We lease marking and handling stations to packing plants, run the service ourselves and pay for every repair. We need a six-axis industrial robot arm on its own pedestal, with a small gripper that holds a marker pen. The control cabinet is bought separately.

1. Volume: 1,200 a year.
2. Payload: 5 kg at the tool face, gripper included, with its centre of mass up to 100 mm ahead of the face and 50 mm to one side.
3. Reach: at least 1,300 mm from the upright base axis to the wrist centre. The base turns through at least 300° in all, and the wrist bends at least 100° each way with the pen fitted.
4. Speed: at least 100°/s on the three axes that place the wrist, and 250°/s on the three that turn the tool.
5. Pose repeatability to ISO 9283: 0.1 mm.
6. Tool face to ISO 9409-1-40-4-M6. The marker is 16 mm in diameter and 110 mm long. Plant air is 6 bar, in 6 mm hose.
7. The arm's mounting face stands 450 mm above the floor. To fit our existing stands too, it takes three M16 bolts: one 229 mm ahead of the base axis, two 190 mm behind it and 196 mm to either side.
8. The pedestal stays within 750 x 600 mm in plan. The complete machine weighs no more than 400 kg.
9. Two shifts a day in carton dust. Moving cables last five years.
10. One fitter changes any motor on site within two hours, with the arm still bolted down.
11. On power failure the arm stays where it is, can be freed by hand, and later restarts without a homing run. ISO 10218-1 applies.
12. Price aim: 25,000 US dollars without the cabinet.
13. The maker should have machining, welding, sheet metal, painting and electronics assembly, with suppliers for castings and forgings in the common metals, gears, mouldings, extrusions, springs and heat treatment.

The designer's answer:

**What the arm must carry**

I start with reach. A lower arm of 600 mm and a forearm of 720 mm, set 120 mm above the elbow, stand on a shoulder 150 mm ahead of the base axis. With the lower arm 70° forward and the wrist level with the elbow, the wrist centre is at 150 + 600 sin 70° + √(720² + 120²) = 1,444 mm.

For the loads I allow 17 kg for the lower arm, 21 kg for the elbow housing with its drives, 7 kg for the forearm tube and 4 kg for the wrist. These are estimates until castings can be weighed. The payload's centre lies 85 + 100 = 185 mm ahead of the wrist centre. At full stretch:

- The weight hung on the elbow loads the shoulder with 37 kg x 9.81 x 0.564 m = 205 N m. The lower arm adds about 47 N m, so 250 N m in all.
- The moment about the elbow is (5 x 0.915 + 4 x 0.70 + 7 x 0.36) x 9.81 = 97 N m.

**Keeping weight off the elbow**

The plain layout puts motor 3 at the elbow. The shoulder drive then carries both moments, plus 35 N m for the 6.25 kg motor: about 380 N m. Instead I put motor 3 at the shoulder and drive the upper arm through a 160 mm crank and a parallel rod. The elbow moment then goes straight to motor 3, and axis 2 keeps only its 250 N m. The wrist motors sit behind the elbow, where they balance part of the forearm.

The rod's lever shrinks as axis 3 moves. At 70° the peak of 250 N m puts 250 / (0.16 x cos 70°) = 4.6 kN into the rod. Its 35 x 22 mm ductile iron section would buckle at around 100 kN, so the 6204 bearing in each eye is the limit, not the rod.

Axis 2 still wants balancing. A counterweight on a 300 mm lever would need about 50 kg, which takes nearly all the slack under 400 kg and must be swung round by axis 1. Two tension springs do the same work. Each has 52 coils of 4.5 mm wire and a rate of 2.3 N/mm. At 70° they are stretched 160 mm and pull on a 190 mm lever: 2 x 368 N x 0.19 m = 140 N m. About 110 N m is left for the motor.

**One gear train, three times**

Bought precision reducers would be compact, but three of them weigh heavily on a 25,000 dollar machine. I use one three-stage spur train on axes 1 to 3, so 3,600 like sets a year share their tooling. The stages are 17:80, 17:72 and 17:110, together 129:1. A 3.2 N m motor gives 3.2 x 129 x 0.9 = 370 N m.

The last mesh is module 2 and 22 mm wide. At 370 N m the tooth force is 3.4 kN and the contact stress 475 x √(3,364 / (22 x 34) x 1.15) = 1,080 N/mm². At the 600 N m peak it is about 1,380 N/mm². That calls for 16MnCr5, case-hardened and ground. Such teeth endure about 1,500 N/mm², which leaves only 8% before load factors, so their life and root stress have to be worked out before release. The output wheel is forged in one piece with its hollow shaft.

Backlash is the harder problem. Two bores, each 0.035 mm out of place, could open a mesh by 2 x 0.07 x tan 20° = 0.05 mm, or 1.6 minutes of arc at the output. So each pinion shaft runs on needle cages round a fixed axle with 0.3 mm of eccentricity. The axle's end comes out of the shut case, where a fitter turns it to set the mesh and locks it with a nut. The motor shifts on its screws to set the first mesh.

Axis 1 carries the overturning moment: 250 + 97 + 54 kg x 9.81 x 0.15 m = about 430 N m. Its taper rollers stand 70 mm apart, which makes 6 kN on each. I mount them back to back to widen the effective base. On axis 2 the far cheek of the lower arm is bolted to its wheel, and the near cheek runs on a 61820 ball bearing. That bearing's carrier is tightened only after the arm has centred it.

Ten M8 screws hold each output. At 40 N m each clamps with about 25 kN, so friction carries 10 x 25 kN x 0.15 x 33 mm = 1.2 kN m, twice the peak. But a crash into the stops of axis 3 may ask up to 19 kN x 0.16 m x cos 65.5° = 1.26 kN m of the crank's joint, which therefore needs dowels or more clamping.

**Turning the tool from behind the elbow**

Two 2.16 kg motors in the wrist would weigh nearly as much as the payload. Left behind the elbow, they need long shafts. If the reduction stood beside the motors, the 12 mm inner shaft would carry axis 6's full 6 N m and twist 1.5° over 700 mm. I therefore put a 60:2 hypoid set for each axis in the wrist. With belts and side gears the ratio is 29.5:1, and the inner shaft sees only 0.4 N m before losses.

The load asks 5 x 9.81 x 0.192 m = 9.4 N m of axes 4 and 5, which are rated at 18 and 14 N m. Axis 6 needs 2.5 N m and has 6; its gears pass that torque on to axis 5, which then needs up to 12. The forearm is a 100 mm steel tube with an 89 mm bore. It bends about 0.02 mm under the payload.

**Castings and covers at 1,200 a year**

The base, shoulder and gear cases are sand-cast grey iron: large cored boxes that don't justify dies at this volume. The lower arm, crank and rod take the stop impacts of axis 3, so they are ductile iron. The elbow and belt housings ride on the arm and are sand-cast A356. The wrist fork is two identical investment-cast halves, 2,400 a year. Three like motor caps per robot make 3,600 a year, enough for a die-casting tool; the rear cover is die-cast too. The cable cover, the valve hood and the base's two closing plates are laser-cut sheet.

The pedestal is a 350 mm square tube, 375 mm high, welded between two plates. Its foot is narrow for this reach, so four M16 anchors hold it down, 480 x 440 mm apart. Their pull in an emergency stop has yet to be calculated.

**Cables through a turning base**

The harness rises through the hollow shaft of axis 1. An arm hanging through that shaft carries it round, and an 830 mm flat loop winds and unwinds on a plastic sheet in the base. The cable is therefore bent, and hardly twisted. Two valves on the upper arm feed the gripper through hoses looped over the wrist.

A resolver on each motor cannot tell one motor turn from the next. A board in the base counts the turns, and a battery keeps it counting with the power off.

**Building and servicing it**

The axis 1 gearbox is closed and bolted to the base first. The lower arm drops between the uprights, and the side gearboxes are built up round it. The upper arm is finished on a bench, hung on the elbow shafts and pinned to the rod. The springs go on with the arm upright. Tool, harness, covers and pedestal follow.

Every motor comes off from outside by four screws, once its cap is off or, on axes 4 to 6, the rear cover and its floor. For axes 2 and 3 the arm must first be propped and the oil drained. For axes 4 to 6 the wrist must be supported, as its brake leaves with the motor. On the main motors the plug housings come off their contacts so that the cable can leave its gland. The wrist is a slower job: it comes out forwards with its long shafts, after the motor plate and pulleys.

**Check against the brief**

- Payload: static torques met on every axis, on estimated masses.
- Reach: met, 1,444 mm. Base turn: met, 340°. Wrist bend: met, 110° each way with the pen, 115° without.
- Speed: met for each axis by itself, 120 and 280°/s. The main motors then run at 2,580 rpm and motor 6 at up to 2,850, of 3,000. Motor 3 turns with the sum of axes 2 and 3, so when both swing the same way they share about 140°/s.
- Repeatability: to be tested. A main axis has about a minute of arc of play at its loosest, or 0.4 mm at full stretch if a point is approached from the other side. No weight holds the teeth of axis 1 to one flank, so its spread within that play must be worked out first; beyond 0.1 mm, it needs a sprung, split output wheel.
- Tool face, marker, air, bolt pattern and 450 mm height: met, with four M6 on a 40 mm circle, a 16 mm bore in the fingers, a 6 bar gripper on 6 mm hose, and bolts 229 mm ahead and 190 mm behind, 196 mm to either side.
- Pedestal: met, 640 x 520 mm. Mass: met at an estimated 340 kg.
- Dust: to be tested. Gear cases and the boxes on the main motors are sealed. On bare metal the base's two plates would let dust in to the measuring board. So the connector plate closes on a 2 mm rubber gasket, set in a rebate 1.6 mm deep. The bottom plate is too thin to press a gasket evenly, and has a 2 mm gap round each foot; it is bedded in silicone sealant, which fills the gaps too. Dust can still fall through the hollow shaft, so the board is lacquered on both sides and its plugs are packed with silicone grease. A sealed cover would need eight cable entries.
- Cable life: to be tested. The base loop bends to a radius of about 70 mm, and tighter bends at its clip are possible; the smallest has to be compared with the cable maker's limit.
- Motor change: access met; the two hours are to be tested.
- Power failure: holding met. The main brakes hold 5 x 129 = 645 N m against 250, and the wrist's at least 1.3 x 29.5 = 38 N m against 12. The guarded button on the base feeds all six brakes, and by itself would let every axis go at once. But each brake has its own return wire, so the cabinet is ordered with a seven-way selector. Its working position closes all six returns and gives the button no current. Each of the others locks the drives, feeds the button and closes one return, so that only that axis is let go. Axes 2 and 3 can still fall, and need support even then. The release takes its 24 V from the cabinet, and would lose it with the mains. The cabinet is therefore ordered with a battery behind that supply, so that a trapped person can be freed; freeing the arm on it with the mains off is to be tested. A gripper that holds by air alone may drop the marker when its valves lose their power. This one has a spring that keeps its jaws shut without air; the spring's grip on the marker is to be tested. Restart without homing is to be tested.
- ISO 10218-1: to be tested with the cabinet. Axes 5 and 6 have no buffered stops; they must be added unless the cabinet's axis limits can rule out an overrun.
- Price: not costed; a priced parts list must be set against the 25,000 dollars. The shared spur trains, sand castings and repeated parts serve it.

Besides the crank's joint, two weak spots remain. A full-speed crash into the stops of axis 3 may put 17 to 19 kN through the rod, nearly three times the static rating of its bearings; inspect them and recalibrate afterwards. As the rod alone holds up the forearm, its eyes need sealed roller bearings with a static rating well above the estimated 19 kN. This need is missed. Three things have to be worked out: the width of such bearings, and with it the gap between the levers; the overhung crank pin, which the same blow loads with 19 kN x 13 mm = 247 N m at the face of the crank, and with more if the eye grows wider; and the sideways guidance that the ball bearings now give the rod. The root of the lower arm's far lug is hard to feed in casting, so the first castings are X-rayed there before any is machined.

The model below still has the ball bearings in the rod, and must not be released with them.

design.py (build123d, millimetres) builds the pieces and their assembly, and ends with product, the parts list, where each made piece names the folder of its shop programs. Its other words: bodies: what moves as one, the first standing still; joins: how the copies of a body hold; joints: a tree, each at 0 in the pose drawn; loops: pins that close a linkage; couples: gears, screws, belts and cables; springs: their two ends; order: each copy with the way it comes from, and how far; show: about six seconds of the product at work; stands: false if it is held, hung or bolted down; mounted: what a wall, door or bench holds; yearly: how many are made in a year; spec: the ratings, loads, sizes and flows of such a product; drives: what moves each axis; tools: tool points with their payload; harnesses: wires and cables with their ends, holds and runs, cut to length; tolerances: datums, sizes and fits that matter, by piece. Part 1 of 5:

FILE: design.py
"""Six-axis industrial robot arm with a parallel rod, on its pedestal, with an air gripper that holds a pen."""

import functools
import math
from collections import defaultdict, namedtuple

from build123d import *


# Axes. The arm points to -x; "near" is the -y side.
MOUNT_Z = 450  # mounting face above the floor
SHOULDER_X, SHOULDER_Z = -150, 475
LOWER_ARM, ELBOW_RISE, FOREARM, FLANGE_REACH = 600, 120, 720, 85
CRANK = 160

# Castings, fits and threads
DRAFT = 2
LEAD_IN = 0.5
TIGHT, SHRUNK = 0.02, 0.035  # interference of a pin that is pressed in and of a hub that is shrunk on
SNUG = 0.01  # interference of a small bearing ring on its seat, k5 or N6; large rings are tight
SLIP, PLAY = 0.01, 0.04  # clearance of a pin and of a pilot
DOWEL_PLAY = 0.03  # a cover slips over its dowels
PITCH = {3: 0.5, 4: 0.7, 5: 0.8, 6: 1, 8: 1.25, 10: 1.5, 12: 1.75, 16: 2}
CLEAR = {3: 3.4, 4: 4.5, 5: 5.5, 6: 6.6, 8: 9, 10: 11, 16: 18.5}
PLUG_PITCH = 1  # ports ISO 9974, M10 x 1
SHEET_HOLE = {5: 6, 6: 7, 8: 9.5}

# Pedestal: (x from, x to, half width, thickness)
PEDESTAL_TOP = (-375, 265, 260, 20)
PEDESTAL_FOOT = (-315, 245, 260, 15)
COLUMN_X, COLUMN_SIDE, COLUMN_WALL, COLUMN_CORNER = -35, 350, 8, 20
PEDESTAL_VENT_D, ANCHOR_INSET = 260, 40
SPACER_D, SPACER_H, SLEEVE_D, SLEEVE_H = 110, 40, 35, 6
COLUMN_H = MOUNT_Z - SPACER_H - PEDESTAL_TOP[3] - PEDESTAL_FOOT[3]

# Base. Outlines are lists of circles (x, y, radius) with a band drawn round them.
BASE_PLAN = [(0, 0, 222), (345, -163, 17), (345, 163, 17)]
BASE_UNDER, BASE_HUB, BASE_TOP, BASE_WALL = 10, 88, 100, 9
FEET = [(-229, 0), (190, -196), (190, 196)]
FOOT_R, FOOT_H, FLUTE_R = 29, 45, 19
WEDGE_X, WEDGE_R, WEDGE_TOP, RIDGE_X, SLOPE = 180, 238, 206, 252, 50
PANEL_W, PANEL_H, PANEL_T, PANEL_DOWN = 330, 156, 4, 84
PANEL_SCREWS = [(u, v) for u in (-156, 0, 156) for v in (-70, 70)]
PANEL_GASKET = (-150, 150, -65, 65, 14)  # it lies in a milled rebate round the opening, inside the screws
BOTTOM_T = 1.5
BOTTOM_SCREWS = [(x, s * y) for x, y in ((-146, 146), (50, 202), (300, 171)) for s in (-1, 1)]
STOP_R, STOP_D, STOP_SLEEVE_D, STOP_H, STOP_DEPTH = 190, 16, 32, 27, 24  # a hard overrun bends the mild pin, which is then replaced
STOP_BOSS_END = 60  # the underside of the boss that holds the pin
DRAIN_HOLES, PLUG_D, PLUG_T = [(0, -187), (0, 187)], 32, 4
BASE_RIB, GLIDE_T, GLIDE_PLAN = 62, 1, [(0, 0, 192), (308, -118, 40), (308, 118, 40)]  # the harness loop slides on this sheet, under the ribs
# The trunk's clips hang from bosses: x, y, z and turn. The last two hold the fixed end of the loop
BASE_CLIPS = {"base": (170, 18, 66, 0), "rib": (79, -81, BASE_RIB, 224), "wall": (73, -182, 42, 199), "loop": (96, -174, 42, 199)}
EARTH_BAR, EARTH_BAR_Z = [(200, y) for y in (-112, -90, -68, -46)], 68  # one bare face and screw for each earth lead

# Connector plate: u runs along +y, v up the slope
POWER_AT, SIGNAL_AT, AIR_AT = (-85, 12), (-25, 26), (-128, -30)
USER_AT, PLATE_EARTHS = (22, 42), [(-45, -40), (-20, -40)]
RELEASE_AT, RELEASE_D, RELEASE_L = (-128, 24), 16, 24  # the brake release button
POWER_SCREWS = [(u, v) for u in (-16, 16) for v in (-41.5, 41.5)]  # heavy-duty housing, size 10 B
LOCK_STUDS = [(-16, 8), (16, 8)]
ROUND_SCREWS = [(u, v) for u in (-10, 10) for v in (-10, 10)]  # square flange of an M23 or M12 socket
BOARD_AT, BOARD_W, BOARD_H, BOARD_T, STANDOFF = (72, -18), 120, 76, 1.6, 8
BOARD_HOLES = [(u, v) for u in (-55, 55) for v in (-33, 33)]
BATTERY_AT, BATTERY_EARS = (72, 42), [(-32, 0), (32, 0)]

# The gear train that axes 1 to 3 share: (module, pinion teeth, wheel teeth)
FIRST_STAGE, SECOND_STAGE, OUTPUT_STAGE = (1, 17, 80), (1.5, 17, 72), (2, 17, 110)
# The flanks are ground after hardening, to ISO 1328 grade 4: 0.02 of runout on the output wheel
BACKLASH = 0.005  # off each gear of axes 1 to 4, as set at the tightest place of a mesh; at the loosest a main axis has a minute of arc
ECCENTRIC, MOTOR_SHIFT = 0.3, 0.3  # with the case shut, each mesh is set by turning the axle of its pinion, or by shifting its motor
# Levels along a main gearbox, from the robot's middle plane toward the motor
W_END, W_BOSS, W_WALL, W_FLOOR, W_SPLIT, W_CEILING, W_TOP, W_PAD, W_NOSE, W_CAP = 53, 66, 72, 80, 134, 148, 157, 167, 171, 179
W_TAPERS, W_DECK_TAPERS = (77, 137), (70, 140)  # where the output bearings begin: face to face on axes 2 and 3, back to back on axis 1
W_PAN_HUB, W_DECK_HUB, W_CLAMP = 60, (135, 173), 177  # the ends of axis 1's hubs, and the top of its clamp ring
W_OUTPUT_WHEEL, W_SECOND_WHEEL, W_FIRST_WHEEL = (101, 123), (126, 142), (110, 122)
W_LOW_BOSS, W_HUB, W_HIGH_HUB, W_HIGH_BOSS = 92, 98, 139, 145
W_NUT, W_COLLAR, W_SHAFT_END, W_THRUST, W_PILOT = 70, 89, 146, 147.5, 156  # along an axle
OUTPUT_D, OUTPUT_BORE, OUTPUT_PCD, OUTPUT_SCREWS = 85, 46, 66, 10
# Each pinion shaft is hollow, and runs on three needle cages (bore, outside, width) round a fixed, eccentric axle
Axle = namedtuple("Axle", "cage start pilot washer")
SECOND_AXLE, FIRST_AXLE = Axle((15, 18, 17), 94, 12, (15, 28, 1)), Axle((10, 13, 13), 106, 8, (10, 24, 1))
AXLE_D, AXLE_COLLAR, AXLE_FLATS, AXLE_O_RING = 12, 23, 7, (9.5, 1.5)
SECOND_SEAT, FIRST_SEAT = 28, 21
PRELOAD_SHIM = (85.1, 95, 0.5)  # behind the outer cone, ground to suit, so that the taper bearings have 0.03 to 0.05 of preload
CAGE_D, CAGE_ROOM = 112, 4  # the cups bear outside this relief, which clears their cages
CUP_GRIP = 0.045  # the cups of axis 1 turn, and are pressed into seats of about P7
SECOND_KEY, FIRST_KEY = (6, 4, 14, 2.5), (5, 3, 10, 1.9)  # DIN 6885-3: width, height, length, depth in the shaft
GEARBOX_1_Z = 62  # level 0 of the upright gearbox
STOP_LUG_END = BASE_TOP + 6 - GEARBOX_1_Z  # the level where the pan's lug ends, just over the base
HOUSING_R, HUB_R = 146, 68
FILLER = (0, GEARBOX_1_Z + W_HIGH_BOSS - 2)  # x, z
PAN_DRAIN, DECK_BREATHER = (98, 128), (96, -50)
OIL_PLUGS = [((32, 98), W_TOP + 1), ((158, -28), W_TOP - 1.5), ((92, -203), W_TOP - 1.5)]  # filler, level and drain of a gear cover, with their seats
BREATHER_AT, BREATHER_SEAT = (-54, 59), W_TOP + 5
SIDE_MOTOR_R, SIDE_MOTOR_ANGLE = 195, -42
DECK_MOTOR_R, DECK_MOTOR_ANGLE, DECK_MOTOR_TURN, DECK_MOTOR_L = 190, 18, 6, 114  # off centre, so that the rod passes it when the arm leans right back
RIM_WALL, PAN_FLANGE, COVER_SEAT, COVER_BOSS_R = 9, 16, 148, 15
MOTOR_SIDE, MOTOR_SPIGOT, MOTOR_PCD, MOTOR_FLANGE, MOTOR_D, MOTOR_L = 130, 110, 145, 12, 118, 144
CAP_PLAN, CAP_H, CAP_WALL, CAP_PCD = [(0, 0, 64), (64, 0, 25)], 34, 3, 100
CAP_FLOOR, GLAND_AT, GLAND_D, GLAND_L = 6, (74, 0), 16, 18  # the motor's end shield is the floor of its connection box
GASKET_T, GASKET_GAP, GASKET_EDGES = 2, 1.6, (1, -4.5)  # a cover's bosses stop it at this gap
CARRIER_D, CARRIER_BORE, CARRIER_PCD, CARRIER_T = 176, 90, 160, 8
BUFFER_SPAN, BUFFER_T, BUFFER_H, BUFFER_ANGLE = (92, 132), 30, 14, 72  # the blocks that stop axis 2: radii, thickness, height, where the arm meets them
STRIKER_HALF, BUFFER_LUG_T, BUFFER_SEAT = 10, 18, 8
BRACKET_Y, BRACKET_TOE, BRACKET_T, BRACKET_SCREWS = 36, -22, 4, [(-84, -10), (-84, 12)]
BRACKET_CLIP, BRACKET_EARTH, BRACKET_POSTS = (-32, 376), (-50, 310), [(18, 260), (18, 286)]  # x, z
# The harness arm hangs from the bracket through the hollow shaft, and carries the trunk round with axis 1
SWEEP_T, SWEEP_W, SWEEP_POST, SWEEP_CLIP, DECK_CLIP = 5, 16, 55, (-28, 45), (18, 273)

# Lower arm, about axis 2: rows of (height, front, back, half width, fullness)
ARM_ROWS = [(20, -70, 48, 53, 4), (90, -73, 40, 53, 4), (170, -73, 31, 51, 3.8), (260, -71, 25, 47, 3.6), (350, -68, 25, 43, 3.6),
            (440, -63, 25, 40, 3.6), (520, -53, 25, 39, 3.6), (598, -31, 30, 38, 3.6)]  # the back leaves the rod room at both stops of axis 3
ARM_WALL, ARM_HUB_R, ARM_CHEEK, ARM_HEAD_R, ARM_LUG = 7, 78, (37, 56), 34, (15, 40)
ARM_THROAT = [(-95, -95), (95, -95), (95, 230), (10, 230), (-30, 100), (-95, 90)]
ARM_NOTCH = [(-70, 520), (45, 545), (45, 650), (-70, 650)]
ARM_PAD_X, ARM_PAD_Z, ARM_WINDOW = -72, (273, 493), (282, 372, 13)  # the harness comes out under the cable cover
ARM_CLIPS, ARM_POSTS = [(-12, 405), (-12, 478)], [(-18, 385), (-18, 452)]  # y, z
ARM_INNER_CLIP, ARM_EARTH = (-16, 52), (-17, 432)
ELBOW_BUFFER, ELBOW_BUFFER_D, ELBOW_BUFFER_H = (-25, 506), 36, 18  # the elbow housing squeezes it into its cradle just past each end of axis 3
CRADLE_ANGLES = (184, 242, 300)
# Axis 3 first meets blocks: the elbow's levers strike one on each side of the arm, and the crank one in its throat
LEVER_STOP_ANGLE, LEVER_BUFFER = -65.5, (36, 50, ELBOW_BUFFER_H)  # thickness, length, height
CRANK_STOP_ANGLE, CRANK_BUFFER, CRANK_BUFFER_Y = 70.5, (22, 60, 30), 25  # width, length, thickness
STOP_LUG_T, STOP_RIB_L, STOP_BEAD_D, STOP_BEAD_PITCH, LEVER_BOSS_R = 10, 85, 7, 36, 8
SUPPORT_W, CENTRING_L = 41, 22
COVER_Z, COVER_W, COVER_DEPTH, COVER_T, POST_H = (ARM_PAD_Z[0], 482), 54, 21, 1.5, 20
COVER_RELIEF_D, COVER_RELIEF_AT = 56, [(0, COVER_Z[1] + 19)]  # the cover's top edge is hollowed for the barrel at the stop of axis 3

# Crank, rod and springs
CRANK_PLAN, CRANK_WEB, CRANK_SPIGOT = [(0, 0, OUTPUT_D / 2), (CRANK, 0, 24)], (13, 34), 4
ROD_ROWS = [(18, -22, 22, 9.5, 3), (70, -18, 18, 10.5, 3), (180, -17.5, 17.5, 11, 3), (300, -17.5, 17.5, 11, 3),
            (420, -17.5, 17.5, 11, 3), (530, -18, 18, 10.5, 3), (582, -22, 22, 9.5, 3)]
ROD_FLAT = 10  # the vises hold the eyes by these flats
ROD_EYE_R, ROD_EYE_HALF, PIN_D, PIN_HEAD, PIN_FLATS = 31, 12, 20, 26, 22
LEVER_GAP, LEVER_SEAT = 2 * CRANK_WEB[0] + 0.1, 53  # milled between the levers, and under the pin's head and washer
PIN_WASHER = (13, 35, 5)  # DIN 6340, thick enough to bridge the pin's bore
SPRING_EAR, SPRING_Y, LINK_W = 190, 95, 14
PLUG_START, PLUG_COLLAR = 24, 20
PLUG_NOSE, PLUG_L, HOOK_SLOT, SPRING_START = 22, 45, 6, 53
SPRING_D, SPRING_WIRE, SPRING_COILS, SPRING_FREE = 37, 4.5, 52, 298
SPRING_L, HOOK_PIN = LOWER_ARM - SPRING_EAR - 2 * SPRING_START, SPRING_START + (SPRING_WIRE + 8) / 2
HOOK_PLAN, HOOK_FLOOR = [(x, 0, HOOK_SLOT / 2) for x in (-15, 15)], SPRING_START - PLUG_START - 3.5
OUTER_GUARD, INNER_GUARD = (44, 1.5, 345), (40, 1, 300)  # diameter, wall, length
LUG_PLAN, LUG_T = [(-9, 138, 7), (22, 138, 7), (43, 226, 4), (-10, 225, 6)], 13  # the lifting eye that is cast on each gear cover
LUG_EYE = [(22, 198, 6), (29, 214, 6), (16, 214, 6)]

# Upper arm, about the elbow axis; sections are (y, z) about the tube
BARREL_R, BARREL_FRONT, CHAMBER_X, BELT_X, PLATE_X, WRIST_MOTOR_X = 66, -178, 4, 36, 85, 95
CHEEK_Y = (42, 62)
CHEEK_PLAN = [(-105, 92, 12), (-36, -6, 38), (-6, -10, 40), (21, 92, 12)]
LEVER_PLAN = [(-2, -10, 39), (CRANK, 0, 32)]
CHEEK_PANEL, LEVER_GROOVE, PANEL_DEPTH, BARREL_SEAM = [(-82, 46, 5), (-60, -4, 6), (-36, 46, 5)], [(48, -4, 7), (122, -8, 7)], 3, -168
CHEEK_RIB, RIB_H, MARK_LUG = [(-88, 58, 4), (-12, 56, 4)], 2, (12, 7, 4)  # the lug that carries the zero mark of axis 4: length, half width, height
ELBOW_BEARING_Y, ELBOW_BOSS_Y = 46, 67
HOOD_X, HOOD_Y, HOOD_Z, HOOD_T, HOOD_SCREWS = (-163, -5), 70, (105, 218), 3, (-146, -28)
ROLL_FIRST, ROLL_STAGE = (0.5, 17, 104), (0.8, 17, 140)
ROLL_SHAFT_Z = ROLL_STAGE[0] * (ROLL_STAGE[1] + ROLL_STAGE[2]) / 2
ROLL_MOTOR_Z = ROLL_SHAFT_Z - ROLL_FIRST[0] * (ROLL_FIRST[1] + ROLL_FIRST[2]) / 2
ROLL_WHEEL_X, ROLL_IDLER_X, ROLL_SEAT = (8, 22), (25, 33), 11
ROLL_BUSH_D, ROLL_BUSH_X, ROLL_ECCENTRIC = 27, (39, 66), 0.5
BUSH_FLAT, BUSH_SLOT, BUSH_LEVER, BUSH_SCREW_L = 10.5, 6, 5, 16  # two set screws rock the bush by its flat, and lock it against each other
BUSH_SCREWS = [(sum(ROLL_BUSH_X) / 2, side * BUSH_LEVER - ROLL_ECCENTRIC) for side in (-1, 1)]
TILT_MOTOR_AT, TURN_MOTOR_AT = (-38.1, -38.1), (38.1, -38.1)  # at the centres of a belt of 43 teeth
WRIST_MOTORS = [(0, ROLL_MOTOR_Z), TILT_MOTOR_AT, TURN_MOTOR_AT]
SMALL_SIDE, SMALL_SPIGOT, SMALL_PCD, SMALL_FLANGE, SMALL_L, SMALL_SHAFT = 68, 50, 70, 8, 142, 11
SHAFT_FLAT, BELT_TAKE_UP = 4.5, 2.5  # motors 5 and 6 slide this far each way in their slots, to take on and tension the belts
CHAMBER_PLAN = [(58, -58, 18), (2, 2, 75), (0, ROLL_SHAFT_Z, 45), (-2, 2, 75), (-58, -58, 18)]
PLATE_PLAN = [(58, -58, 16), (2, 2, 73), (0, ROLL_SHAFT_Z, 25), (-2, 2, 73), (-58, -58, 16)]
PLATE_SCREWS = [(68, 10), (42, 55), (-42, 55), (-68, 10), (0, -68)]
ROOF = 25  # slope of the belt housing's top
# A buffered lug on the tube meets a rib in the barrel a little past each end of axis 4; it is fitted through a capped window
ROLL_STOP_X, ROLL_STOP_ANGLE, ROLL_RIB_R, ROLL_WINDOW = -85, 153, 50.5, (40, 61, 68)  # the window: diameter, seat and mouth of its cap
ROLL_LUG, ROLL_BUFFER, ROLL_LUG_SCREWS = (24, 12, 7, 3), (32, 28, 8, 8), [(-6, 0), (6, 0)]  # length, width, height, corner
BELT_DOWELS, BELT_WINDOWS, WINDOW_SEAT = [(60, 33), (-60, 33)], [(64, -24), (64, 24)], -70  # the belts are checked through two capped windows underneath
REAR_PLAN = [(54, -54, 19), (54, -22, 19), (45, 7, -10), (16, 55, 19), (-16, 55, 19), (-45, 7, -10), (-54, -22, 19), (-54, -54, 19)]
REAR_H, REAR_WALL, REAR_FLOOR_T, REAR_GROMMET, REAR_SCREW_R = 50, 3, 1.5, (0, -4), 18
TUBE_D, TUBE_BORE, TUBE_SEAT, TUBE_END, TUBE_BEARINGS = 100, 89, 95, 9, (-168, -20)
RING_D, RING_BORE, RING_T = 90, 60, 14
RING_SCREWS = [(y, z) for y in (-8, 8) for z in (-39, 39)]
BELT_PITCH, BELT_W, SMALL_TEETH, LARGE_TEETH, TILT_PULLEY_X, TURN_PULLEY_X = 5, 9, 14, 28, 57, 71  # HTD 5M
BELT_LINE, GROOVE_R, GROOVE_DEPTH, GROOVE_LIP = 0.57, 1.55, 2.16, 0.45
PULLEY_W, PULLEY_RIM, PULLEY_FLANGE, PULLEY_HUB, HUB_SCREW = 11, 2, 49, 8, 3.5
SET_SCREW_L, DOG_D, DOG_L = 8, 3.5, 1.5  # ISO 4026 and ISO 4028, M5
OUTER_SHAFT, INNER_SHAFT_D, INNER_SEAT = (22, 16), 12, 10
OUTER_FLOAT, INNER_FLOAT = 3, 0.5  # the front bearing alone locates the outer shaft, which slides in the rear one; the inner shaft's end play
SNAP_RING = (28.6, 33.2, 1.2)  # SB 32 in its groove
LAMP_SCREWS, LAMP_FOOT = [(-149, 35), (-138, 35)], 4  # to one side, so that the foot passes the cable cover
ELBOW_CLIP, LEVER_CLIP, HOOD_CLIP, ELBOW_EARTH = (77, 8), (116, -25), (-34, 184), (-24, 70)  # x, z

# Wrist, about its centre. It is a closed, greased gear case: each long shaft turns a hypoid pinion in one half of the fork.
# The far pinion tilts the drum; the near one turns the cross shaft, and through a mitre pair the flange.
WRIST_R, FORK_END, WRIST_JOINT, FORK_Y = 47.5, 105, 110, (14.5, 45)
FORK_ROWS = [(0, -47, 47, 44.5, 3.6), (22, -48, 48, 46.5, 3), (45, -49, 49, 48.5, 2.4), (72, -49.7, 49.7, 49.6, 2.1), (FORK_END, -50, 50, 50, 2)]
FORK_THROAT = [(-60, -60), (56.5, -60), (32.5, -15), (32.5, 15), (56.5, 60), (-60, 60)]
FORK_DOWELS, FORK_SCREW, FORK_SCREW_SEAT, RING_SCREW_SEAT = [(50, -26), (50, 26)], (66, 28), 18, 61
WRIST_CAP_D, WRIST_CAP_T, WRIST_CAP_SPIGOT, WRIST_CAP_PCD, CROSS_BEARING_Y = 68, 4, 40, 55, 32
DRUM_R, DRUM_END, NECK_HALF, NOSE_R, NOSE_END = 34.5, 24.5, 13.5, 20.5, 73
MITRE_ROOM, NOSE_BEARINGS, DRUM_CAP = (-21, 7, 20), (27, 57), (26, 28)  # x from, x to, radius; where the bearings begin; diameter and seat
HYPOID_RATIO, HYPOID_D, HYPOID_Y, PINION_AT = 30, 60, (22, 28), (32.17, -11)  # 60 teeth on 2; the pinion's (y, z) in the far half
FORK_CORE, GEAR_ROOM_D, GEAR_ROOM_X, GREASE_PLUG, GREASE_SEAT = 70, 50, 79, [(36, PINION_AT[0])], 32
PINION_HEAD, PINION_NECK, PINION_BEARINGS, PINION_SEAT = (8, 19.5, 31), 12.5, (46, 68), 9
SIDE_STAGE, SIDE_BACKLASH, SIDE_GEAR_X, INNER_GEAR_X, OUTER_GEAR_X = (0.8, 28, 57), 0.025, (76, 98), (80, 86), (88, 94)
MITRE, MITRE_FACE, CROSS_SEAT, NOSE_SEAT = (1.5, 24, 8), 13.5, 14, 11  # module, teeth, face width; the front face from the apex
CROSS_KEY, NOSE_KEY, SIDE_KEY = (5, 5, 16, 3), (4, 4, 8, 2.5), (3, 3, 14, 1.8)  # DIN 6885
CROSS_KEY_Y, NOSE_KEY_X, FRONT_BEARING_X = 22.3, 21.5, 108
TILT_WHEEL_PCD, TILT_WHEEL_WEB = 32, 4
FLANGE_D, FLANGE_T, FLANGE_PCD, FLANGE_RECESS = 50, 10, 40, 25  # ISO 9409-1-40-4-M6

# Tool, about the flange face: x up, z out of the flange
ADAPTER_T, ADAPTER_PLAN, ADAPTER_CORNER = 10, (-42, 46, 25), 8
GRIPPER_SIZE, GRIPPER_SCREWS, GRIPPER_PORTS = (-45, 50, 22, 56), [(-33, 0), (37, 0)], [(-12, 60), (12, 60)]
FINGER_Y, FINGER_T, FINGER_SCREWS = 6, 10, [(-77, -7), (-77, 7)]
FINGER_PLAN = [(-72, 15, 3), (-132, 7, 3), (-132, -7, 3), (-72, -15, 3)]
PEN_D, PEN_X = 16, (-197, -88)
STRAP_X, STRAP_LOOP = 120, 10.2
VALVE_X, VALVE_Y, VALVE_HOLES, VALVE_PORT = -112, (-26, 4), (-16, 16), (62, 22)
TEE_L, TEE_BRANCH = 24, (16, 8)

# Bought rings: bore, outside, width
BEARINGS = {"32917": (85, 120, 23), "32005": (25, 47, 15), "61820": (100, 125, 13), "61819": (95, 120, 13), "61813": (65, 85, 10), "6204": (20, 47, 14),
            "7000": (10, 26, 8), "6201": (12, 32, 10), "6801": (12, 21, 5), "6804": (20, 32, 7), "6900": (10, 22, 6), "6901": (12, 24, 6), "6903": (17, 30, 7)}
OUTPUT_SEAL, HUB_SEAL, TUBE_SEAL, SHAFT_SEAL, PINION_SEAL = (85, 105, 6), (100, 120, 8), (100, 120, 8), (20, 30, 7), (11, 19, 7)
ELBOW_INNER_SEAL, ELBOW_OUTER_SEAL = (32, 42, 4), (40, 47, 4)
TRUNK_D, ARM_BUNDLE_D, WRIST_BUNDLE_D, BRANCH_D = 21, 16, 12, 8  # bores of the harness clips

# Planes that features are set out on: FLAT has (x, y) and levels along z, SIDE (x, z) and levels toward the near side, ACROSS (y, z) and levels along x.
FLAT, SIDE, ACROSS = Plane.XY, Plane.XZ, Plane.YZ
DECK = FLAT.offset(GEARBOX_1_Z)
UPRIGHT = Plane((SHOULDER_X, 0, SHOULDER_Z), (1, 0, 0), (0, -1, 0))
BARREL = Plane((0, 0, ELBOW_RISE), (0, 1, 0), (1, 0, 0))
SLOPE_OUT = Vector(math.sin(math.radians(SLOPE)), 0, math.cos(math.radians(SLOPE)))
PANEL = Plane(Vector(RIDGE_X, 0, WEDGE_TOP) + Vector(SLOPE_OUT.Z, 0, -SLOPE_OUT.X) * PANEL_DOWN, (0, 1, 0), SLOPE_OUT)
CENTRE = [(0, 0)]


# ---------------------------------------------------------------- setting out

def polar(radius, angle, about=(0, 0)):
    return about[0] + radius * math.cos(math.radians(angle)), about[1] + radius * math.sin(math.radians(angle))


def bolt_circle(diameter, count, start=0, about=(0, 0)):
    return [polar(diameter / 2, start + 360 * k / count, about) for k in range(count)]


def heading(a, b):
    return math.degrees(math.atan2(b[1] - a[1], b[0] - a[0]))


def rounded_box(x0, x1, y0, y1, r):
    return [(x0 + r, y0 + r, r), (x1 - r, y0 + r, r), (x1 - r, y1 - r, r), (x0 + r, y1 - r, r)]


def band(circles, grow=0):
    """Start, middle and end of the arc on each circle of an anticlockwise outline; a negative radius is a hollow."""
    circles = [(x, y, r + grow) for x, y, r in circles]
    normals = [heading(a, b) - math.degrees(math.acos((a[2] - b[2]) / math.dist(a[:2], b[:2]))) for a, b in zip(circles, circles[1:] + circles[:1])]
    arcs = []
    for k, (x, y, r) in enumerate(circles):
        sweep = (normals[k] - normals[k - 1]) % 360 - 360 * (r < 0)
        arcs.append([polar(r, normals[k - 1] + sweep * share, (x, y)) for share in (0, 0.5, 1)])
    return arcs


def outline(circles, grow=0, plane=FLAT):
    """The sketch inside a band round the circles."""
    with BuildSketch(plane) as sketch:
        if len(circles) == 1:
            with Locations(circles[0][:2]):
                Circle(circles[0][2] + grow)
        else:
            arcs = band(circles, grow)
            with BuildLine():
                for before, arc in zip(arcs[-1:] + arcs, arcs):
                    Line(before[2], arc[0])
                    ThreePointArc(*arc)
            make_face()
    return sketch.sketch


def polygon(corners, plane=FLAT):
    with BuildSketch(plane) as sketch:
        with BuildLine():
            Polyline(*corners, close=True)
        make_face()
    return sketch.sketch


def along_rim(circles, inset, start, pitches, steps):
    """Places round an outline of so many screw pitches, counted from a share of its length."""
    rim = outline(circles, -inset).wire()
    return [tuple(round(v, 1) for v in rim.position_at((start + step / pitches) % 1))[:2] for step in steps]


def centres(stage):
    return stage[0] * (stage[1] + stage[2]) / 2


def ratio(stage):
    return stage[2] / stage[1]


Train = namedtuple("Train", "second first motor motor_turn plan screws dowels")


def train(motor_r, angle, first_r):
    """Where the second shaft, the first shaft and the motor stand round an output shaft."""
    def apart(a, b, between):
        return math.degrees(math.acos((a * a + b * b - between * between) / (2 * a * b)))

    first_angle = angle - apart(motor_r, first_r, centres(FIRST_STAGE))
    second_angle = first_angle + apart(first_r, centres(OUTPUT_STAGE), centres(SECOND_STAGE))
    return polar(centres(OUTPUT_STAGE), second_angle), polar(first_r, first_angle), polar(motor_r, angle)


def side_train():
    second, first, motor = train(SIDE_MOTOR_R, SIDE_MOTOR_ANGLE, 182)
    plan = [(0, 0, HOUSING_R), (*first, 72), (*motor, 86)]
    screws, dowels = (along_rim(plan, 13, 0.305, 11, steps) for steps in ((0, 1, 2, 3, 4, 5, 5.75, 6.85, 8, 9, 10), (0.5, 6.3)))  # two stand aside for the motor's screws
    return Train(second, first, motor, SIDE_MOTOR_ANGLE, plan, screws, dowels)


def deck_train():
    second, first, motor = train(DECK_MOTOR_R, DECK_MOTOR_ANGLE, 160)
    plan = [(0, 0, HOUSING_R), (*first, 72), (*motor, 42), (*second, 104)]
    return Train(second, first, motor, DECK_MOTOR_TURN, plan, along_rim(plan, 10, 0.03, 10, range(10)), along_rim(plan, 12, 0.03, 10, (0.5, 5.5)))


def other_hand(t):
    def flip(spots):
        return [(s[0], -s[1], *s[2:]) for s in spots]

    return Train(*flip(t[:3]), -t.motor_turn, flip(t.plan)[::-1], flip(t.screws), flip(t.dowels))


NEAR_TRAIN, DECK_TRAIN = side_train(), deck_train()
FAR_TRAIN = other_hand(NEAR_TRAIN)
OUTPUT_HOLES = bolt_circle(OUTPUT_PCD, OUTPUT_SCREWS)
TILT_WHEEL_SCREWS, TILT_WHEEL_PIN = bolt_circle(TILT_WHEEL_PCD, 4, 45), [(TILT_WHEEL_PCD / 2, 0)]
HALF_SCREWS = [spot for spot in RING_SCREWS if spot[0] > 0]


def by_stop(side, radius, beyond):
    """A place along the lower arm's middle line where it meets its front (1) or rear (-1) stop, and so far beyond that line."""
    return polar(beyond, 90 + side * (BUFFER_ANGLE + 90), polar(radius, 90 + side * BUFFER_ANGLE))


def axle_seats(t):
    """For both axles: the housing's bore, the way from there to the raceway (across the line of mesh), and the axle's sizes."""
    across = -90 if t == FAR_TRAIN else 90
    return [(polar(-ECCENTRIC, heading(mate, spot) + across, spot), heading(mate, spot) + across, axle)
            for spot, mate, axle in ((t.second, (0, 0), SECOND_AXLE), (t.first, t.second, FIRST_AXLE))]


def on_flank(plan, side, angle, length, grow=0):
    """The middle of the outermost length of a lever's upper (1) or lower (-1) flank, with the lever at an angle; x points out of the flank."""
    (*root, wide), (*end, narrow) = plan
    out = heading(root, end) + side * math.degrees(math.acos((wide - narrow) / math.dist(root, end)))
    return Rot(0, 0, angle) * Pos(*end) * Rot(0, 0, out) * Pos(narrow + grow, side * length / 2)


SHOULDER_BUFFERS = [by_stop(side, sum(BUFFER_SPAN) / 2, STRIKER_HALF + BUFFER_T / 2) for side in (-1, 1)]
LEVER_STOP = Plane(SIDE.location * Pos(0, LOWER_ARM) * on_flank(LEVER_PLAN, -1, LEVER_STOP_ANGLE, LEVER_BUFFER[1]))
CRANK_STOP = Plane(SIDE.location * on_flank(CRANK_PLAN, 1, CRANK_STOP_ANGLE, CRANK_BUFFER[1], 1))
CRANK_SEAT = Plane(CRANK_STOP.location * Pos(CRANK_BUFFER[2], 0, CRANK_BUFFER_Y) * Rot(0, -90, 0))
LEVER_SCREW = [(LEVER_BUFFER[0] / 2, 0)]


# ---------------------------------------------------------------- features
# Each works on the part that is being built, on a plane, from one level to another.

Cut = namedtuple("Cut", "kind mouth out d depth more")
CUTS = []


def piece(build):
    """Builds a piece once, and keeps the list of its machined features with it."""
    @functools.cache
    @functools.wraps(build)
    def built(*sizes):
        CUTS.clear()
        shape = build(*sizes)
        shape.cuts = list(CUTS)
        return shape
    return built


def slab(plane, circles, start, end, grow=0, draft=DRAFT, edge=0, mode=Mode.ADD):
    """An outline drawn from one level to another, narrowing by the draft, its far edge rounded."""
    face = outline(circles, grow, plane.offset(start)).face()
    way = plane.z_dir * math.copysign(1, end - start)
    with BuildPart() as body:
        extrude(face if face.normal_at().dot(way) > 0 else -face, abs(end - start), taper=draft)
        if edge:
            fillet(body.faces().sort_by(Axis((0, 0, 0), way))[-1].edges(), edge)
    add(body.part, mode=mode)


def prism(plane, corners, start, end, mode=Mode.ADD):
    extrude(polygon(corners, plane.offset(start)), end - start, dir=plane.z_dir, mode=mode)


def block(x0, x1, y0, y1, z0, z1, mode=Mode.ADD):
    with Locations(((x0 + x1) / 2, (y0 + y1) / 2, (z0 + z1) / 2)):
        Box(abs(x1 - x0), abs(y1 - y0), abs(z1 - z0), mode=mode)


def spun(section, plane=FLAT, spots=CENTRE, mode=Mode.ADD):
    """A half section of (radius, level) revolved at each spot."""
    with BuildPart() as body:
        revolve(polygon(section, Plane.XZ), Axis.Z)
    add([body.part.moved(plane.location * Pos(*spot)) for spot in spots], mode=mode)


def rod(plane, spots, d, start, end, mode=Mode.ADD):
    spun([(0, start), (d / 2, start), (d / 2, end), (0, end)], plane, spots, mode)


def boss(plane, spots, r, start, end, draft=DRAFT, mode=Mode.ADD):
    """A drafted boss, of radius r at its end."""
    spun([(0, start), (r + abs(end - start) * math.tan(math.radians(draft)), start), (r, end), (0, end)], plane, spots, mode)


def hole(kind, plane, spots, d, start, end, section, **more):
    """Cuts a section of (radius, depth) at each spot and lists it for the machines."""
    way = math.copysign(1, start - end)
    spun([(r, start - way * depth) for r, depth in [(0, 0), *section]], plane, spots, Mode.SUBTRACT)
    CUTS.extend(Cut(kind, tuple(plane.from_local_coords((*spot, start))), tuple(plane.z_dir * way), d, abs(end - start), more) for spot in spots)


def drill_point(d, depth):
    return [(d / 2, depth), (0, depth + 0.3 * d)]


def drilled(plane, spots, d, start, end, sink=0):
    mouth = [(sink / 2, 0), (d / 2, (sink - d) / 2)] if sink else [(d / 2, 0)]
    hole("drill", plane, spots, d, start, end, mouth + drill_point(d, abs(end - start)), sink=sink)


def tapped(plane, spots, d, start, end, through=False, pitch=None):
    pitch = pitch or PITCH[d]
    depth, core = abs(end - start), round(d - pitch + 0.01, 1)
    floor = [(0, depth)] if through else [(core / 2, depth), *drill_point(core, depth + 2 * pitch)]
    hole("tap", plane, spots, d, start, end, [(d / 2, 0), (d / 2, depth), *floor], through=through, core=core, pitch=pitch)


def reamed(plane, spots, d, start, end, through=False):
    depth, core = abs(end - start), round(d) - (0.2 if d <= 13 else 0.5)
    floor = [(0, depth)] if through else [(core / 2, depth), *drill_point(core, depth + 1)]
    hole("ream", plane, spots, d, start, end, [(d / 2, 0), (d / 2, depth), *floor], through=through, core=core)


def recessed(plane, spots, d, start, end, cored=0):
    """A flat-bottomed counterbore, relief or spot face."""
    depth = abs(end - start)
    hole("recess", plane, spots, d, start, end, [(d / 2, 0), (d / 2, depth), (0, depth)], cored=cored)


def bored(plane, spots, d, start, end, cored=0, lead_in=LEAD_IN):
    """An H7 seat with a lead-in, unless the casting or a drill has left one."""
    depth = abs(end - start)
    mouth = [(d / 2 + lead_in, 0)] if lead_in else []
    hole("seat", plane, spots, d, start, end, [*mouth, (d / 2, lead_in), (d / 2, depth), (0, depth)], cored=cored, lead_in=lead_in)


def zero_mark(at, out):
    """One of the two drilled dots that stand in line when an axis is at zero"""
    hole("mark", Plane(at, z_dir=out), CENTRE, 3, 1, -1, [(1.5, 0), *drill_point(3, 2)])


def undercut(plane, spots, d, start, end):
    """The groove of a circlip in a bore."""
    hole("undercut", plane, spots, d, start, end, [(d / 2, 0), (d / 2, abs(end - start)), (0, abs(end - start))])


def turned(start, outside, inside=(), edge=LEAD_IN):
    """A turned body along z: steps of (diameter, level where it ends) outside and inside. Corners are chamfered, except beside a "groove"."""
    def contour(steps, side):
        corners, level = [], start
        for k, (d, end, *_) in enumerate(steps):
            for z, way, beside in ((level, 1, steps[k - 1] if k else None), (end, -1, steps[k + 1] if k + 1 < len(steps) else None)):
                size = edge if beside is None else 0 if "groove" in beside else min(edge, side * (d - beside[0]) / 4)
                corners += [(d / 2 - side * size, z), (d / 2, z + way * size)][::way] if size > 0 else [(d / 2, z)]
            level = end
        return corners

    outer, inner = contour(outside, 1), contour(inside, -1) if inside else [(0, start), (0, outside[-1][1])]
    spun(outer + inner[::-1])
    CUTS.append(Cut("turn", (0, 0, start), (0, 0, 1), max(step[0] for step in outside), outside[-1][1] - start, dict(outer=outer, inner=inner)))


def flats(across, start, end):
    """Two spanner flats on a turned piece."""
    for side in (-1, 1):
        block(-30, 30, side * across / 2, side * 30, start, end, Mode.SUBTRACT)
    CUTS.append(Cut("flats", (0, 0, start), (0, 0, math.copysign(1, start - end)), across, abs(end - start), {}))


def flank(module, teeth, backlash):
    """One involute flank of 20 degrees from root to tip, as (radius, degrees from the tooth's middle)."""
    pitch, pressure = module * teeth / 2, math.radians(20)
    base, root, tip = pitch * math.cos(pressure), pitch - 1.25 * module, pitch + module

    def half(r):
        roll = math.acos(min(base / r, 1))
        return math.degrees((math.pi / 2 - backlash / module) / teeth + math.tan(pressure) - pressure - math.tan(roll) + roll)

    low = max(base, root)
    return [(r, half(r)) for r in ([root] if root < base else []) + [low, low + 0.55 * (tip - low), tip]]


def toothed(module, teeth, start, end, backlash=BACKLASH):
    """Cuts spur teeth into the blank, with a tooth on +x."""
    side, step = flank(module, teeth, backlash), 360 / teeth
    edges = []
    for k in range(teeth):
        up, down = ([polar(r, k * step + way * a) for r, a in side] for way in (-1, 1))
        edges += [Edge.make_three_point_arc(*up[-3:]), Edge.make_line(up[-1], down[-1]), Edge.make_three_point_arc(*down[-3:]),
                  Edge.make_line(down[0], polar(side[0][0], (k + 1) * step - side[0][1]))]
        edges += [Edge.make_line(*points[:2]) for points in (up, down) if len(points) > 3]
    gaps = Face(Wire.make_circle(side[-1][0] + 1), Wire.combine(edges))
    extrude(gaps.moved(Pos(0, 0, start)), end - start, dir=(0, 0, 1), mode=Mode.SUBTRACT)
    CUTS.append(Cut("teeth", (0, 0, start), (0, 0, 1), module, end - start, dict(teeth=teeth, backlash=backlash)))


def tip_d(module, teeth):
    return module * (teeth + 2)


def key_seat(shaft_d, key, level):
    width, _, length, depth = key
    ends = [(0, level + way * (length - width) / 2, width / 2) for way in (-1, 1)]
    slab(ACROSS, ends, shaft_d / 2 - depth, shaft_d / 2 + 0.5, draft=0, mode=Mode.SUBTRACT)
    CUTS.append(Cut("key seat", (shaft_d / 2, 0, level), (1, 0, 0), width, depth, dict(length=length)))


def keyway(shaft_d, key, length):
    reach = shaft_d / 2 + key[1] - key[3] + 0.3
    block(0, reach, -key[0] / 2, key[0] / 2, 0, length, Mode.SUBTRACT)
    CUTS.append(Cut("keyway", (0, 0, 0), (0, 0, 1), key[0], length, dict(reach=reach)))


def mitred(module, teeth, width, hub, back):
    """A straight mitre gear about z with its apex at the origin; a gap lies on +x."""
    cone = math.radians(45)
    slant, virtual = module * teeth / 2 / math.sin(cone), teeth / math.cos(cone)

    def on_heel(height):
        return Vector(slant * math.sin(cone) + height * math.cos(cone), 0, slant * math.cos(cone) - height * math.sin(cone))

    tip, root, toe = on_heel(module), on_heel(-1.6 * module), 1 - width / slant
    spun([(0, MITRE_FACE), (root.X * toe, MITRE_FACE), (tip.X * toe, tip.Z * toe), (tip.X, tip.Z), (root.X, root.Z), (hub / 2, root.Z + 1), (hub / 2, back), (0, back)])
    gap = [polar(r, 180 / virtual - a) for r, a in flank(module, virtual, BACKLASH)[-3:]]
    gap = [(on_heel(x - module * virtual / 2), y) for x, y in gap] + [(on_heel(1.6 * module), 1.15 * gap[-1][1])]
    left, right = ([p + Vector(0, way * y, 0) for p, y in gap] for way in (-1, 1))
    edges = [Edge.make_line(left[0], right[0]), Edge.make_line(left[-1], right[-1])]
    for points in (left, right):
        edges += [Edge.make_three_point_arc(*points[:3]), Edge.make_line(*points[2:])]
    heel = Wire.combine(edges)[0]
    cutter = Solid.make_loft([heel.transform_geometry(Matrix([[f, 0, 0, 0], [0, f, 0, 0], [0, 0, f, 0]])) for f in (toe - 0.08, 1.15)], True)
    add([cutter.rotate(Axis.Z, 360 * k / teeth) for k in range(teeth)], mode=Mode.SUBTRACT)


def pulley_r(teeth):
    return teeth * BELT_PITCH / (2 * math.pi) - BELT_LINE


def pulley_plan(teeth):
    """The outline of an HTD pulley: each groove is a round root between two rounded lips, which lean out by 6 degrees."""
    r = pulley_r(teeth)
    root = r - GROOVE_DEPTH + GROOVE_R
    apart = (GROOVE_R + GROOVE_LIP) / math.cos(math.radians(6))
    lip = math.degrees(math.acos((root ** 2 + (r - GROOVE_LIP) ** 2 - apart ** 2) / (2 * root * (r - GROOVE_LIP))))
    return [(*polar(radius, 360 * k / teeth + angle), size) for k in range(teeth)
            for radius, angle, size in ((r - GROOVE_LIP, -lip, GROOVE_LIP), (root, 0, -GROOVE_R), (r - GROOVE_LIP, lip, GROOVE_LIP))]


def grooved(teeth):
    """Cuts a pulley's grooves into the blank, from z = 0 over its width."""
    gaps = Face(Wire.make_circle(pulley_r(teeth) + 1), [outline(pulley_plan(teeth)).wire()])
    extrude(gaps, PULLEY_W, dir=(0, 0, 1), mode=Mode.SUBTRACT)


def flowing(plane, rows, wall=0, mode=Mode.ADD):
    """A smooth body through rows of (level, from, to, half width, fullness): 2 is an ellipse, 4 nearly square. Both halves lean in by the draft."""
    sections = []
    for level, low, high, half, full in rows:
        middle, deep, wide = (low + high) / 2, (high - low) / 2 - wall, half - wall
        lean = math.tan(math.radians(DRAFT)) * min(full - 2, 1)
        edges = []
        for side in (1, -1):
            points = []
            for k in range(13):
                c, s = polar(1, 15 * k)
                reach = (abs(c) ** full + abs(s) ** full) ** (-1 / full)
                points.append(Vector(middle + side * c * reach * (deep - lean * wide * s * reach), side * wide * s * reach, level))
            pace = (points[1] - points[0]).length
            edges.append(Edge.make_spline(points, [Vector(-lean, way, 0) * side * pace for way in (1, -1)], parameters=list(range(13)), scale=False))
        sections.append(plane * Face(Wire(edges)))
    loft(sections, mode=mode)


def channel(plane, half, back, legs, thickness, start, end):
    """A bent U, open toward the plane's -y: outer half width, level of its back and of its legs' ends. The inner radius is the thickness."""
    for inset, mode in ((0, Mode.ADD), (thickness, Mode.SUBTRACT)):
        with BuildSketch(plane.offset(start)) as section:
            with Locations((0, legs)):
                Rectangle(2 * (half - inset), back - inset - legs, align=(Align.CENTER, Align.MIN))
            fillet(section.vertices().group_by(Axis.Y)[-1], 2 * thickness - inset)
        extrude(section.sketch, end - start, dir=plane.z_dir, mode=mode)


def hexagon(across, start, end, mode=Mode.ADD):
    prism(FLAT, bolt_circle(across / math.cos(math.radians(30)), 6), start, end, mode)


# ---------------------------------------------------------------- pedestal and base

def pedestal_plate(x0, x1, half, thickness):
    slab(FLAT, rounded_box(x0, x1, -half, half, 20), 0, thickness, draft=0)
    rod(FLAT, [(COLUMN_X, 0)], PEDESTAL_VENT_D, 0, thickness, Mode.SUBTRACT)


@piece
def make_pedestal_foot():
    x0, x1, half, thickness = PEDESTAL_FOOT
    with BuildPart() as part:
        pedestal_plate(*PEDESTAL_FOOT)
        rod(FLAT, [c[:2] for c in rounded_box(x0, x1, -half, half, ANCHOR_INSET)], CLEAR[16], 0, thickness, Mode.SUBTRACT)
    return part.part


@piece
def make_pedestal_column():
    with BuildPart() as part:
        with BuildSketch():
            RectangleRounded(COLUMN_SIDE, COLUMN_SIDE, COLUMN_CORNER)
            offset(amount=-COLUMN_WALL, mode=Mode.SUBTRACT)
        extrude(amount=COLUMN_H)
    return part.part


@piece
def make_pedestal_top():
    with BuildPart() as part:
        pedestal_plate(*PEDESTAL_TOP)
        tapped(FLAT, FEET, 16, PEDESTAL_TOP[3], 0, through=True)
    return part.part


@piece
def make_foot_spacer():
    with BuildPart() as part:
        turned(0, [(SPACER_D, SPACER_H), (SLEEVE_D - 0.1, SPACER_H + SLEEVE_H)], [(20, SPACER_H + SLEEVE_H)], edge=1)
    return part.part


def base_form(wall):
    """The low body with its collar and the connector wedge; with a wall, the room inside them."""
    hub = GEARBOX_1_Z + W_END + 3
    with BuildPart() as wedge:
        slab(FLAT, BASE_PLAN, BASE_UNDER, WEDGE_TOP - wall, -wall, edge=0 if wall else 6)
        block(-300, WEDGE_X + wall, -300, 300, 0, 300, Mode.SUBTRACT)
        boss(FLAT, CENTRE, WEDGE_R + wall - 5, WEDGE_TOP + 1, 0, mode=Mode.SUBTRACT)
    with BuildPart() as form:
        slab(FLAT, BASE_PLAN, BASE_UNDER, BASE_TOP - wall, -wall, edge=4 if wall else 10)
        add(wedge.part)
        split(bisect_by=PANEL.offset(-wall), keep=Keep.BOTTOM)
        if wall:
            spun([(0, 80), (150, 80), (112, 108), (0, 108)])
        else:
            spun([(0, 90), (165, 90), (165, BASE_TOP), (140, 106), (124, 115), (112, 123), (80, 123), (76, hub), (0, hub)])
    return form.part

def base_room():
    """The cored room, round the hub, the ribs and the bosses"""
    with BuildPart() as room:
        add(base_form(BASE_WALL))
        slab(PANEL, rounded_box(-146, 146, -61, 61, 10), -BASE_WALL - 2, 1, draft=0)
        boss(FLAT, CENTRE, 58, 120, BASE_HUB, draft=20, mode=Mode.SUBTRACT)
        boss(FLAT, FEET, FOOT_R - 1, WEDGE_TOP, 0, draft=0.5, mode=Mode.SUBTRACT)
        for foot in FEET:
            slab(FLAT, [(*polar(56, heading((0, 0), foot)), 6), (*foot, 6)], 112, BASE_RIB, mode=Mode.SUBTRACT)
        boss(FLAT, BOTTOM_SCREWS, 9, 160, 0, draft=0, mode=Mode.SUBTRACT)
        boss(FLAT, [(-STOP_R, 0)], 17, BASE_TOP, STOP_BOSS_END, mode=Mode.SUBTRACT)
        for x, y, z, _ in BASE_CLIPS.values():
            boss(FLAT, [(x, y)], 8, 112, z, mode=Mode.SUBTRACT)
        slab(FLAT, [(*spot, 9) for spot in EARTH_BAR[::3]], BASE_TOP, EARTH_BAR_Z - 2, mode=Mode.SUBTRACT)
    return room.part


def base_outside(stock=0):
    with BuildPart() as part:
        add(base_form(0))
        for foot in FEET:
            slab(FLAT, [(*foot, FLUTE_R + 3), (*polar(30, 180 if foot[1] == 0 else math.copysign(90, foot[1]), foot), FLUTE_R + 8)], WEDGE_TOP + 1, FOOT_H + 2, draft=1.1, mode=Mode.SUBTRACT)
            slab(FLAT, [(*foot, FOOT_R)], BASE_UNDER, FOOT_H + 2, edge=3)
            slab(FLAT, [(*foot, FOOT_R)], BASE_UNDER, -stock)
    return part.part


@piece
def make_base():
    seat = GEARBOX_1_Z + W_END
    with BuildPart() as part:
        add(base_outside())
        add(base_room(), mode=Mode.SUBTRACT)
        bored(FLAT, FEET[1:], SLEEVE_D, 0, SLEEVE_H + 1)
        recessed(FLAT, FEET[:1], SLEEVE_D + 2, 0, SLEEVE_H + 1)
        drilled(FLAT, FEET, CLEAR[16], SLEEVE_H + 1, FOOT_H + 3)
        recessed(FLAT, FEET, 34, FOOT_H + 2, FOOT_H)
        bored(FLAT, CENTRE, HUB_SEAL[0], seat + 3, seat)
        recessed(FLAT, CENTRE, OUTPUT_BORE, seat, BASE_HUB - 1)
        tapped(FLAT, OUTPUT_HOLES, 8, seat, seat - 19)
        reamed(FLAT, [(-STOP_R, 0)], STOP_D, BASE_TOP, BASE_TOP - STOP_DEPTH)
        drilled(FLAT, [(-STOP_R, 0)], 7, BASE_TOP, STOP_BOSS_END - 1)  # to knock the pin out
        bored(FLAT, DRAIN_HOLES, PLUG_D, BASE_TOP, BASE_TOP - PLUG_T)
        drilled(FLAT, DRAIN_HOLES, 22, BASE_TOP - PLUG_T, BASE_TOP - BASE_WALL - 1)
        tapped(FLAT, BOTTOM_SCREWS, 5, BASE_UNDER, BASE_UNDER + 11)
        for x, y, z, _ in BASE_CLIPS.values():
            tapped(FLAT, [(x, y)], 5, z, z + 10)
        recessed(FLAT, EARTH_BAR, 18, EARTH_BAR_Z - 2, EARTH_BAR_Z)
        tapped(FLAT, EARTH_BAR, 5, EARTH_BAR_Z, EARTH_BAR_Z + 12)
        tapped(PANEL, PANEL_SCREWS, 5, 0, -BASE_WALL - 2)
        slab(PANEL, rounded_box(*PANEL_GASKET), 1, -GASKET_GAP, GASKET_EDGES[0] + 0.3, draft=0, mode=Mode.SUBTRACT)
        zero_mark((-132, 0, 110.5), (-9, 0, 16))
    return part.part


@piece
def make_bottom_plate():
    with BuildPart() as part:
        slab(FLAT, BASE_PLAN, 0, BOTTOM_T, grow=-3, draft=0)
        rod(FLAT, FEET, 2 * FOOT_R + 4, 0, BOTTOM_T, Mode.SUBTRACT)
        rod(FLAT, BOTTOM_SCREWS, SHEET_HOLE[5], 0, BOTTOM_T, Mode.SUBTRACT)
    return part.part


@piece
def make_glide_sheet():
    with BuildPart() as part:
        slab(FLAT, GLIDE_PLAN, 0, GLIDE_T, draft=0)
        rod(FLAT, FEET[1:], 2 * FOOT_R + 8, 0, GLIDE_T, Mode.SUBTRACT)
    return part.part


def shifted(spots, by):
    return [(u + by[0], v + by[1]) for u, v in spots]


@piece
def make_connector_plate():
    u, v = POWER_AT
    with BuildPart() as part:
        slab(FLAT, rounded_box(-PANEL_W / 2, PANEL_W / 2, -PANEL_H / 2, PANEL_H / 2, 8), 0, PANEL_T, draft=0)
        slab(FLAT, rounded_box(u - 17.5, u + 17.5, v - 33, v + 33, 3), 0, PANEL_T, draft=0, mode=Mode.SUBTRACT)
        rod(FLAT, [SIGNAL_AT], 20.4, 0, PANEL_T, Mode.SUBTRACT)
        rod(FLAT, [USER_AT], 16.4, 0, PANEL_T, Mode.SUBTRACT)
        rod(FLAT, [AIR_AT], 12.4, 0, PANEL_T, Mode.SUBTRACT)
        rod(FLAT, [RELEASE_AT], RELEASE_D + 0.3, 0, PANEL_T, Mode.SUBTRACT)
        rod(FLAT, PLATE_EARTHS, 5, 0, PANEL_T, Mode.SUBTRACT)  # for the earth studs, on faces that are left bare of paint
        rod(FLAT, PANEL_SCREWS, SHEET_HOLE[5], 0, PANEL_T, Mode.SUBTRACT)
        tapped(FLAT, shifted(POWER_SCREWS, POWER_AT), 4, PANEL_T, 0, through=True)
        tapped(FLAT, shifted(ROUND_SCREWS, SIGNAL_AT) + shifted(ROUND_SCREWS, USER_AT) + shifted(BOARD_HOLES, BOARD_AT) + shifted(BATTERY_EARS, BATTERY_AT), 3, PANEL_T, 0, through=True)
    return part.part


@piece
def make_panel_gasket():
    return gasket(rounded_box(*PANEL_GASKET))


@piece
def make_measuring_board():
    with BuildPart() as part:
        with BuildSketch():
            Rectangle(BOARD_W, BOARD_H)
            with Locations(*BOARD_HOLES):
                Circle(1.6, mode=Mode.SUBTRACT)
        extrude(amount=BOARD_T)
    return part.part


@piece
def make_stop_pin():
    with BuildPart() as part:
        turned(-STOP_DEPTH, [(STOP_D + 2 * TIGHT, STOP_H - 3), (STOP_D + 6, STOP_H)])
    return part.part


# ---------------------------------------------------------------- shoulder and the three main gearboxes

def output_side_bosses(plane, t, side, stock):
    end, core = (W_PAN_HUB, 52) if t == DECK_TRAIN else (W_BOSS, 48)
    boss(plane, CENTRE, HUB_R, side * (W_WALL + 1), side * end, draft=15)
    for spot in t[:2]:  # pads for the nuts of the axles
        slab(plane, [(*spot, 12.5)], side * (W_WALL + 1), side * (W_NUT - stock), draft=10)
    boss(plane, CENTRE, HUB_R, side * (W_FLOOR - 1), side * W_HUB, draft=5)
    boss(plane, t[:2], 18, side * (W_FLOOR - 1), side * W_LOW_BOSS, draft=20)
    boss(plane, CENTRE, core, side * (W_HUB + 1), side * (end - 5), mode=Mode.SUBTRACT)


def output_side_seats(plane, t, side):
    _, outside, width = BEARINGS["32917"]
    if t == DECK_TRAIN:  # this cup is pressed in from outside
        recessed(plane, CENTRE, CAGE_D, W_HUB, W_PAN_HUB - 1, cored=104)
        bored(plane, CENTRE, outside - CUP_GRIP, W_PAN_HUB, W_DECK_TAPERS[0] + width, cored=CAGE_D)
    else:
        bored(plane, CENTRE, outside, side * W_HUB, side * W_TAPERS[0], cored=96)
        recessed(plane, CENTRE, CAGE_D, side * W_TAPERS[0], side * (W_TAPERS[0] - CAGE_ROOM), cored=96)
        bored(plane, CENTRE, OUTPUT_SEAL[1], side * (W_TAPERS[0] - CAGE_ROOM), side * (W_BOSS - 4), cored=96)
    axles = [spot for spot, _, _ in axle_seats(t)]
    recessed(plane, axles, AXLE_COLLAR + 2, side * W_LOW_BOSS, side * W_COLLAR)
    bored(plane, axles, AXLE_D, side * W_COLLAR, side * (W_NUT - 4))


def motor_screws(t):
    return bolt_circle(MOTOR_PCD, 4, t.motor_turn + 45, t.motor)


def motor_pad(t):
    return [(*spot, 12) for spot in motor_screws(t)]


def blind_screws(t):
    """The motor's screws that stand over the oil; the outer two of axis 1 overhang the deck."""
    return motor_screws(t)[1:3] if t == DECK_TRAIN else motor_screws(t)


def motor_side_bosses(plane, t, stock):
    slab(plane, motor_pad(t), W_CEILING + 1, W_PAD + stock, grow=0.5)
    slab(plane, [(*t.second, 34)], W_TOP - 1, W_PAD - 0.8, draft=10, edge=3)
    start, core = (W_DECK_HUB[0], 52) if t == DECK_TRAIN else (W_HIGH_HUB, 48)
    boss(plane, CENTRE, HUB_R - 1, W_CEILING + 1, start, draft=5)
    boss(plane, t[:2], 19, W_CEILING + 1, W_HIGH_BOSS, draft=20)
    boss(plane, blind_screws(t), 9, W_CEILING + 1, W_HIGH_BOSS - 1, draft=20)
    boss(plane, CENTRE, core, start - 1, W_CAP + 5, mode=Mode.SUBTRACT)


def motor_side_seats(plane, t):
    _, outside, width = BEARINGS["32917"]
    if t == DECK_TRAIN:  # this cup is pressed in from outside
        recessed(plane, CENTRE, CAGE_D, W_DECK_HUB[0], W_DECK_HUB[1] + 1, cored=104)
        bored(plane, CENTRE, outside - CUP_GRIP, W_DECK_HUB[1], W_DECK_TAPERS[1], cored=CAGE_D)
    else:
        shoulder = W_TAPERS[1] + width
        bored(plane, CENTRE, outside, W_HIGH_HUB, shoulder, cored=96)
        recessed(plane, CENTRE, CAGE_D, shoulder, shoulder + CAGE_ROOM, cored=96)
        bored(plane, CENTRE, OUTPUT_SEAL[1], shoulder + CAGE_ROOM, W_NOSE + 1, cored=96)
    for spot, _, axle in axle_seats(t):
        recessed(plane, [spot], axle.washer[1] + 2, W_HIGH_BOSS - 1, W_THRUST)
        bored(plane, [spot], axle.pilot, W_THRUST, W_PILOT + 1)
    bored(plane, [t.motor], MOTOR_SPIGOT + 2 * MOTOR_SHIFT, W_PAD, W_PAD - 3.5)
    drilled(plane, [t.motor], 25, W_PAD - 3.5, W_CEILING - 1)
    tapped(plane, blind_screws(t), 8, W_PAD, W_PAD - 15)
    reamed(plane, t.dowels, 8 + DOWEL_PLAY, W_SPLIT, W_SPLIT + 9)


def gear_pan_casting(stock=0, hollow=True):
    t = DECK_TRAIN
    with BuildPart() as part:
        slab(FLAT, t.plan, W_SPLIT, W_SPLIT - PAN_FLANGE - 2, edge=4)
        slab(FLAT, t.plan, W_SPLIT - 1, W_WALL, grow=-16, edge=14)
        boss(FLAT, [(STOP_R, 0)], 14, W_SPLIT - PAN_FLANGE, STOP_LUG_END)  # the lug that meets the stop pin, on a pad that ties it to the hub
        slab(FLAT, [(HUB_R + 4, 0, 14), (STOP_R - 26, -18, 16), (STOP_R - 2, 0, 18), (STOP_R - 8, 44, 16)], W_FLOOR - 0.5, W_WALL - 5.5, draft=10)
        if stock:
            slab(FLAT, t.plan, W_SPLIT, W_SPLIT + stock)
        if hollow:
            slab(FLAT, t.plan, W_SPLIT + 4, W_FLOOR, grow=-25, edge=7, mode=Mode.SUBTRACT)
        spun([(0, W_FLOOR - 1), (112, W_FLOOR - 1), (HUB_R, W_HUB - 4), (0, W_HUB - 4)])  # the floor thickens toward the hub
        output_side_bosses(FLAT, t, 1, stock)
    return part.part
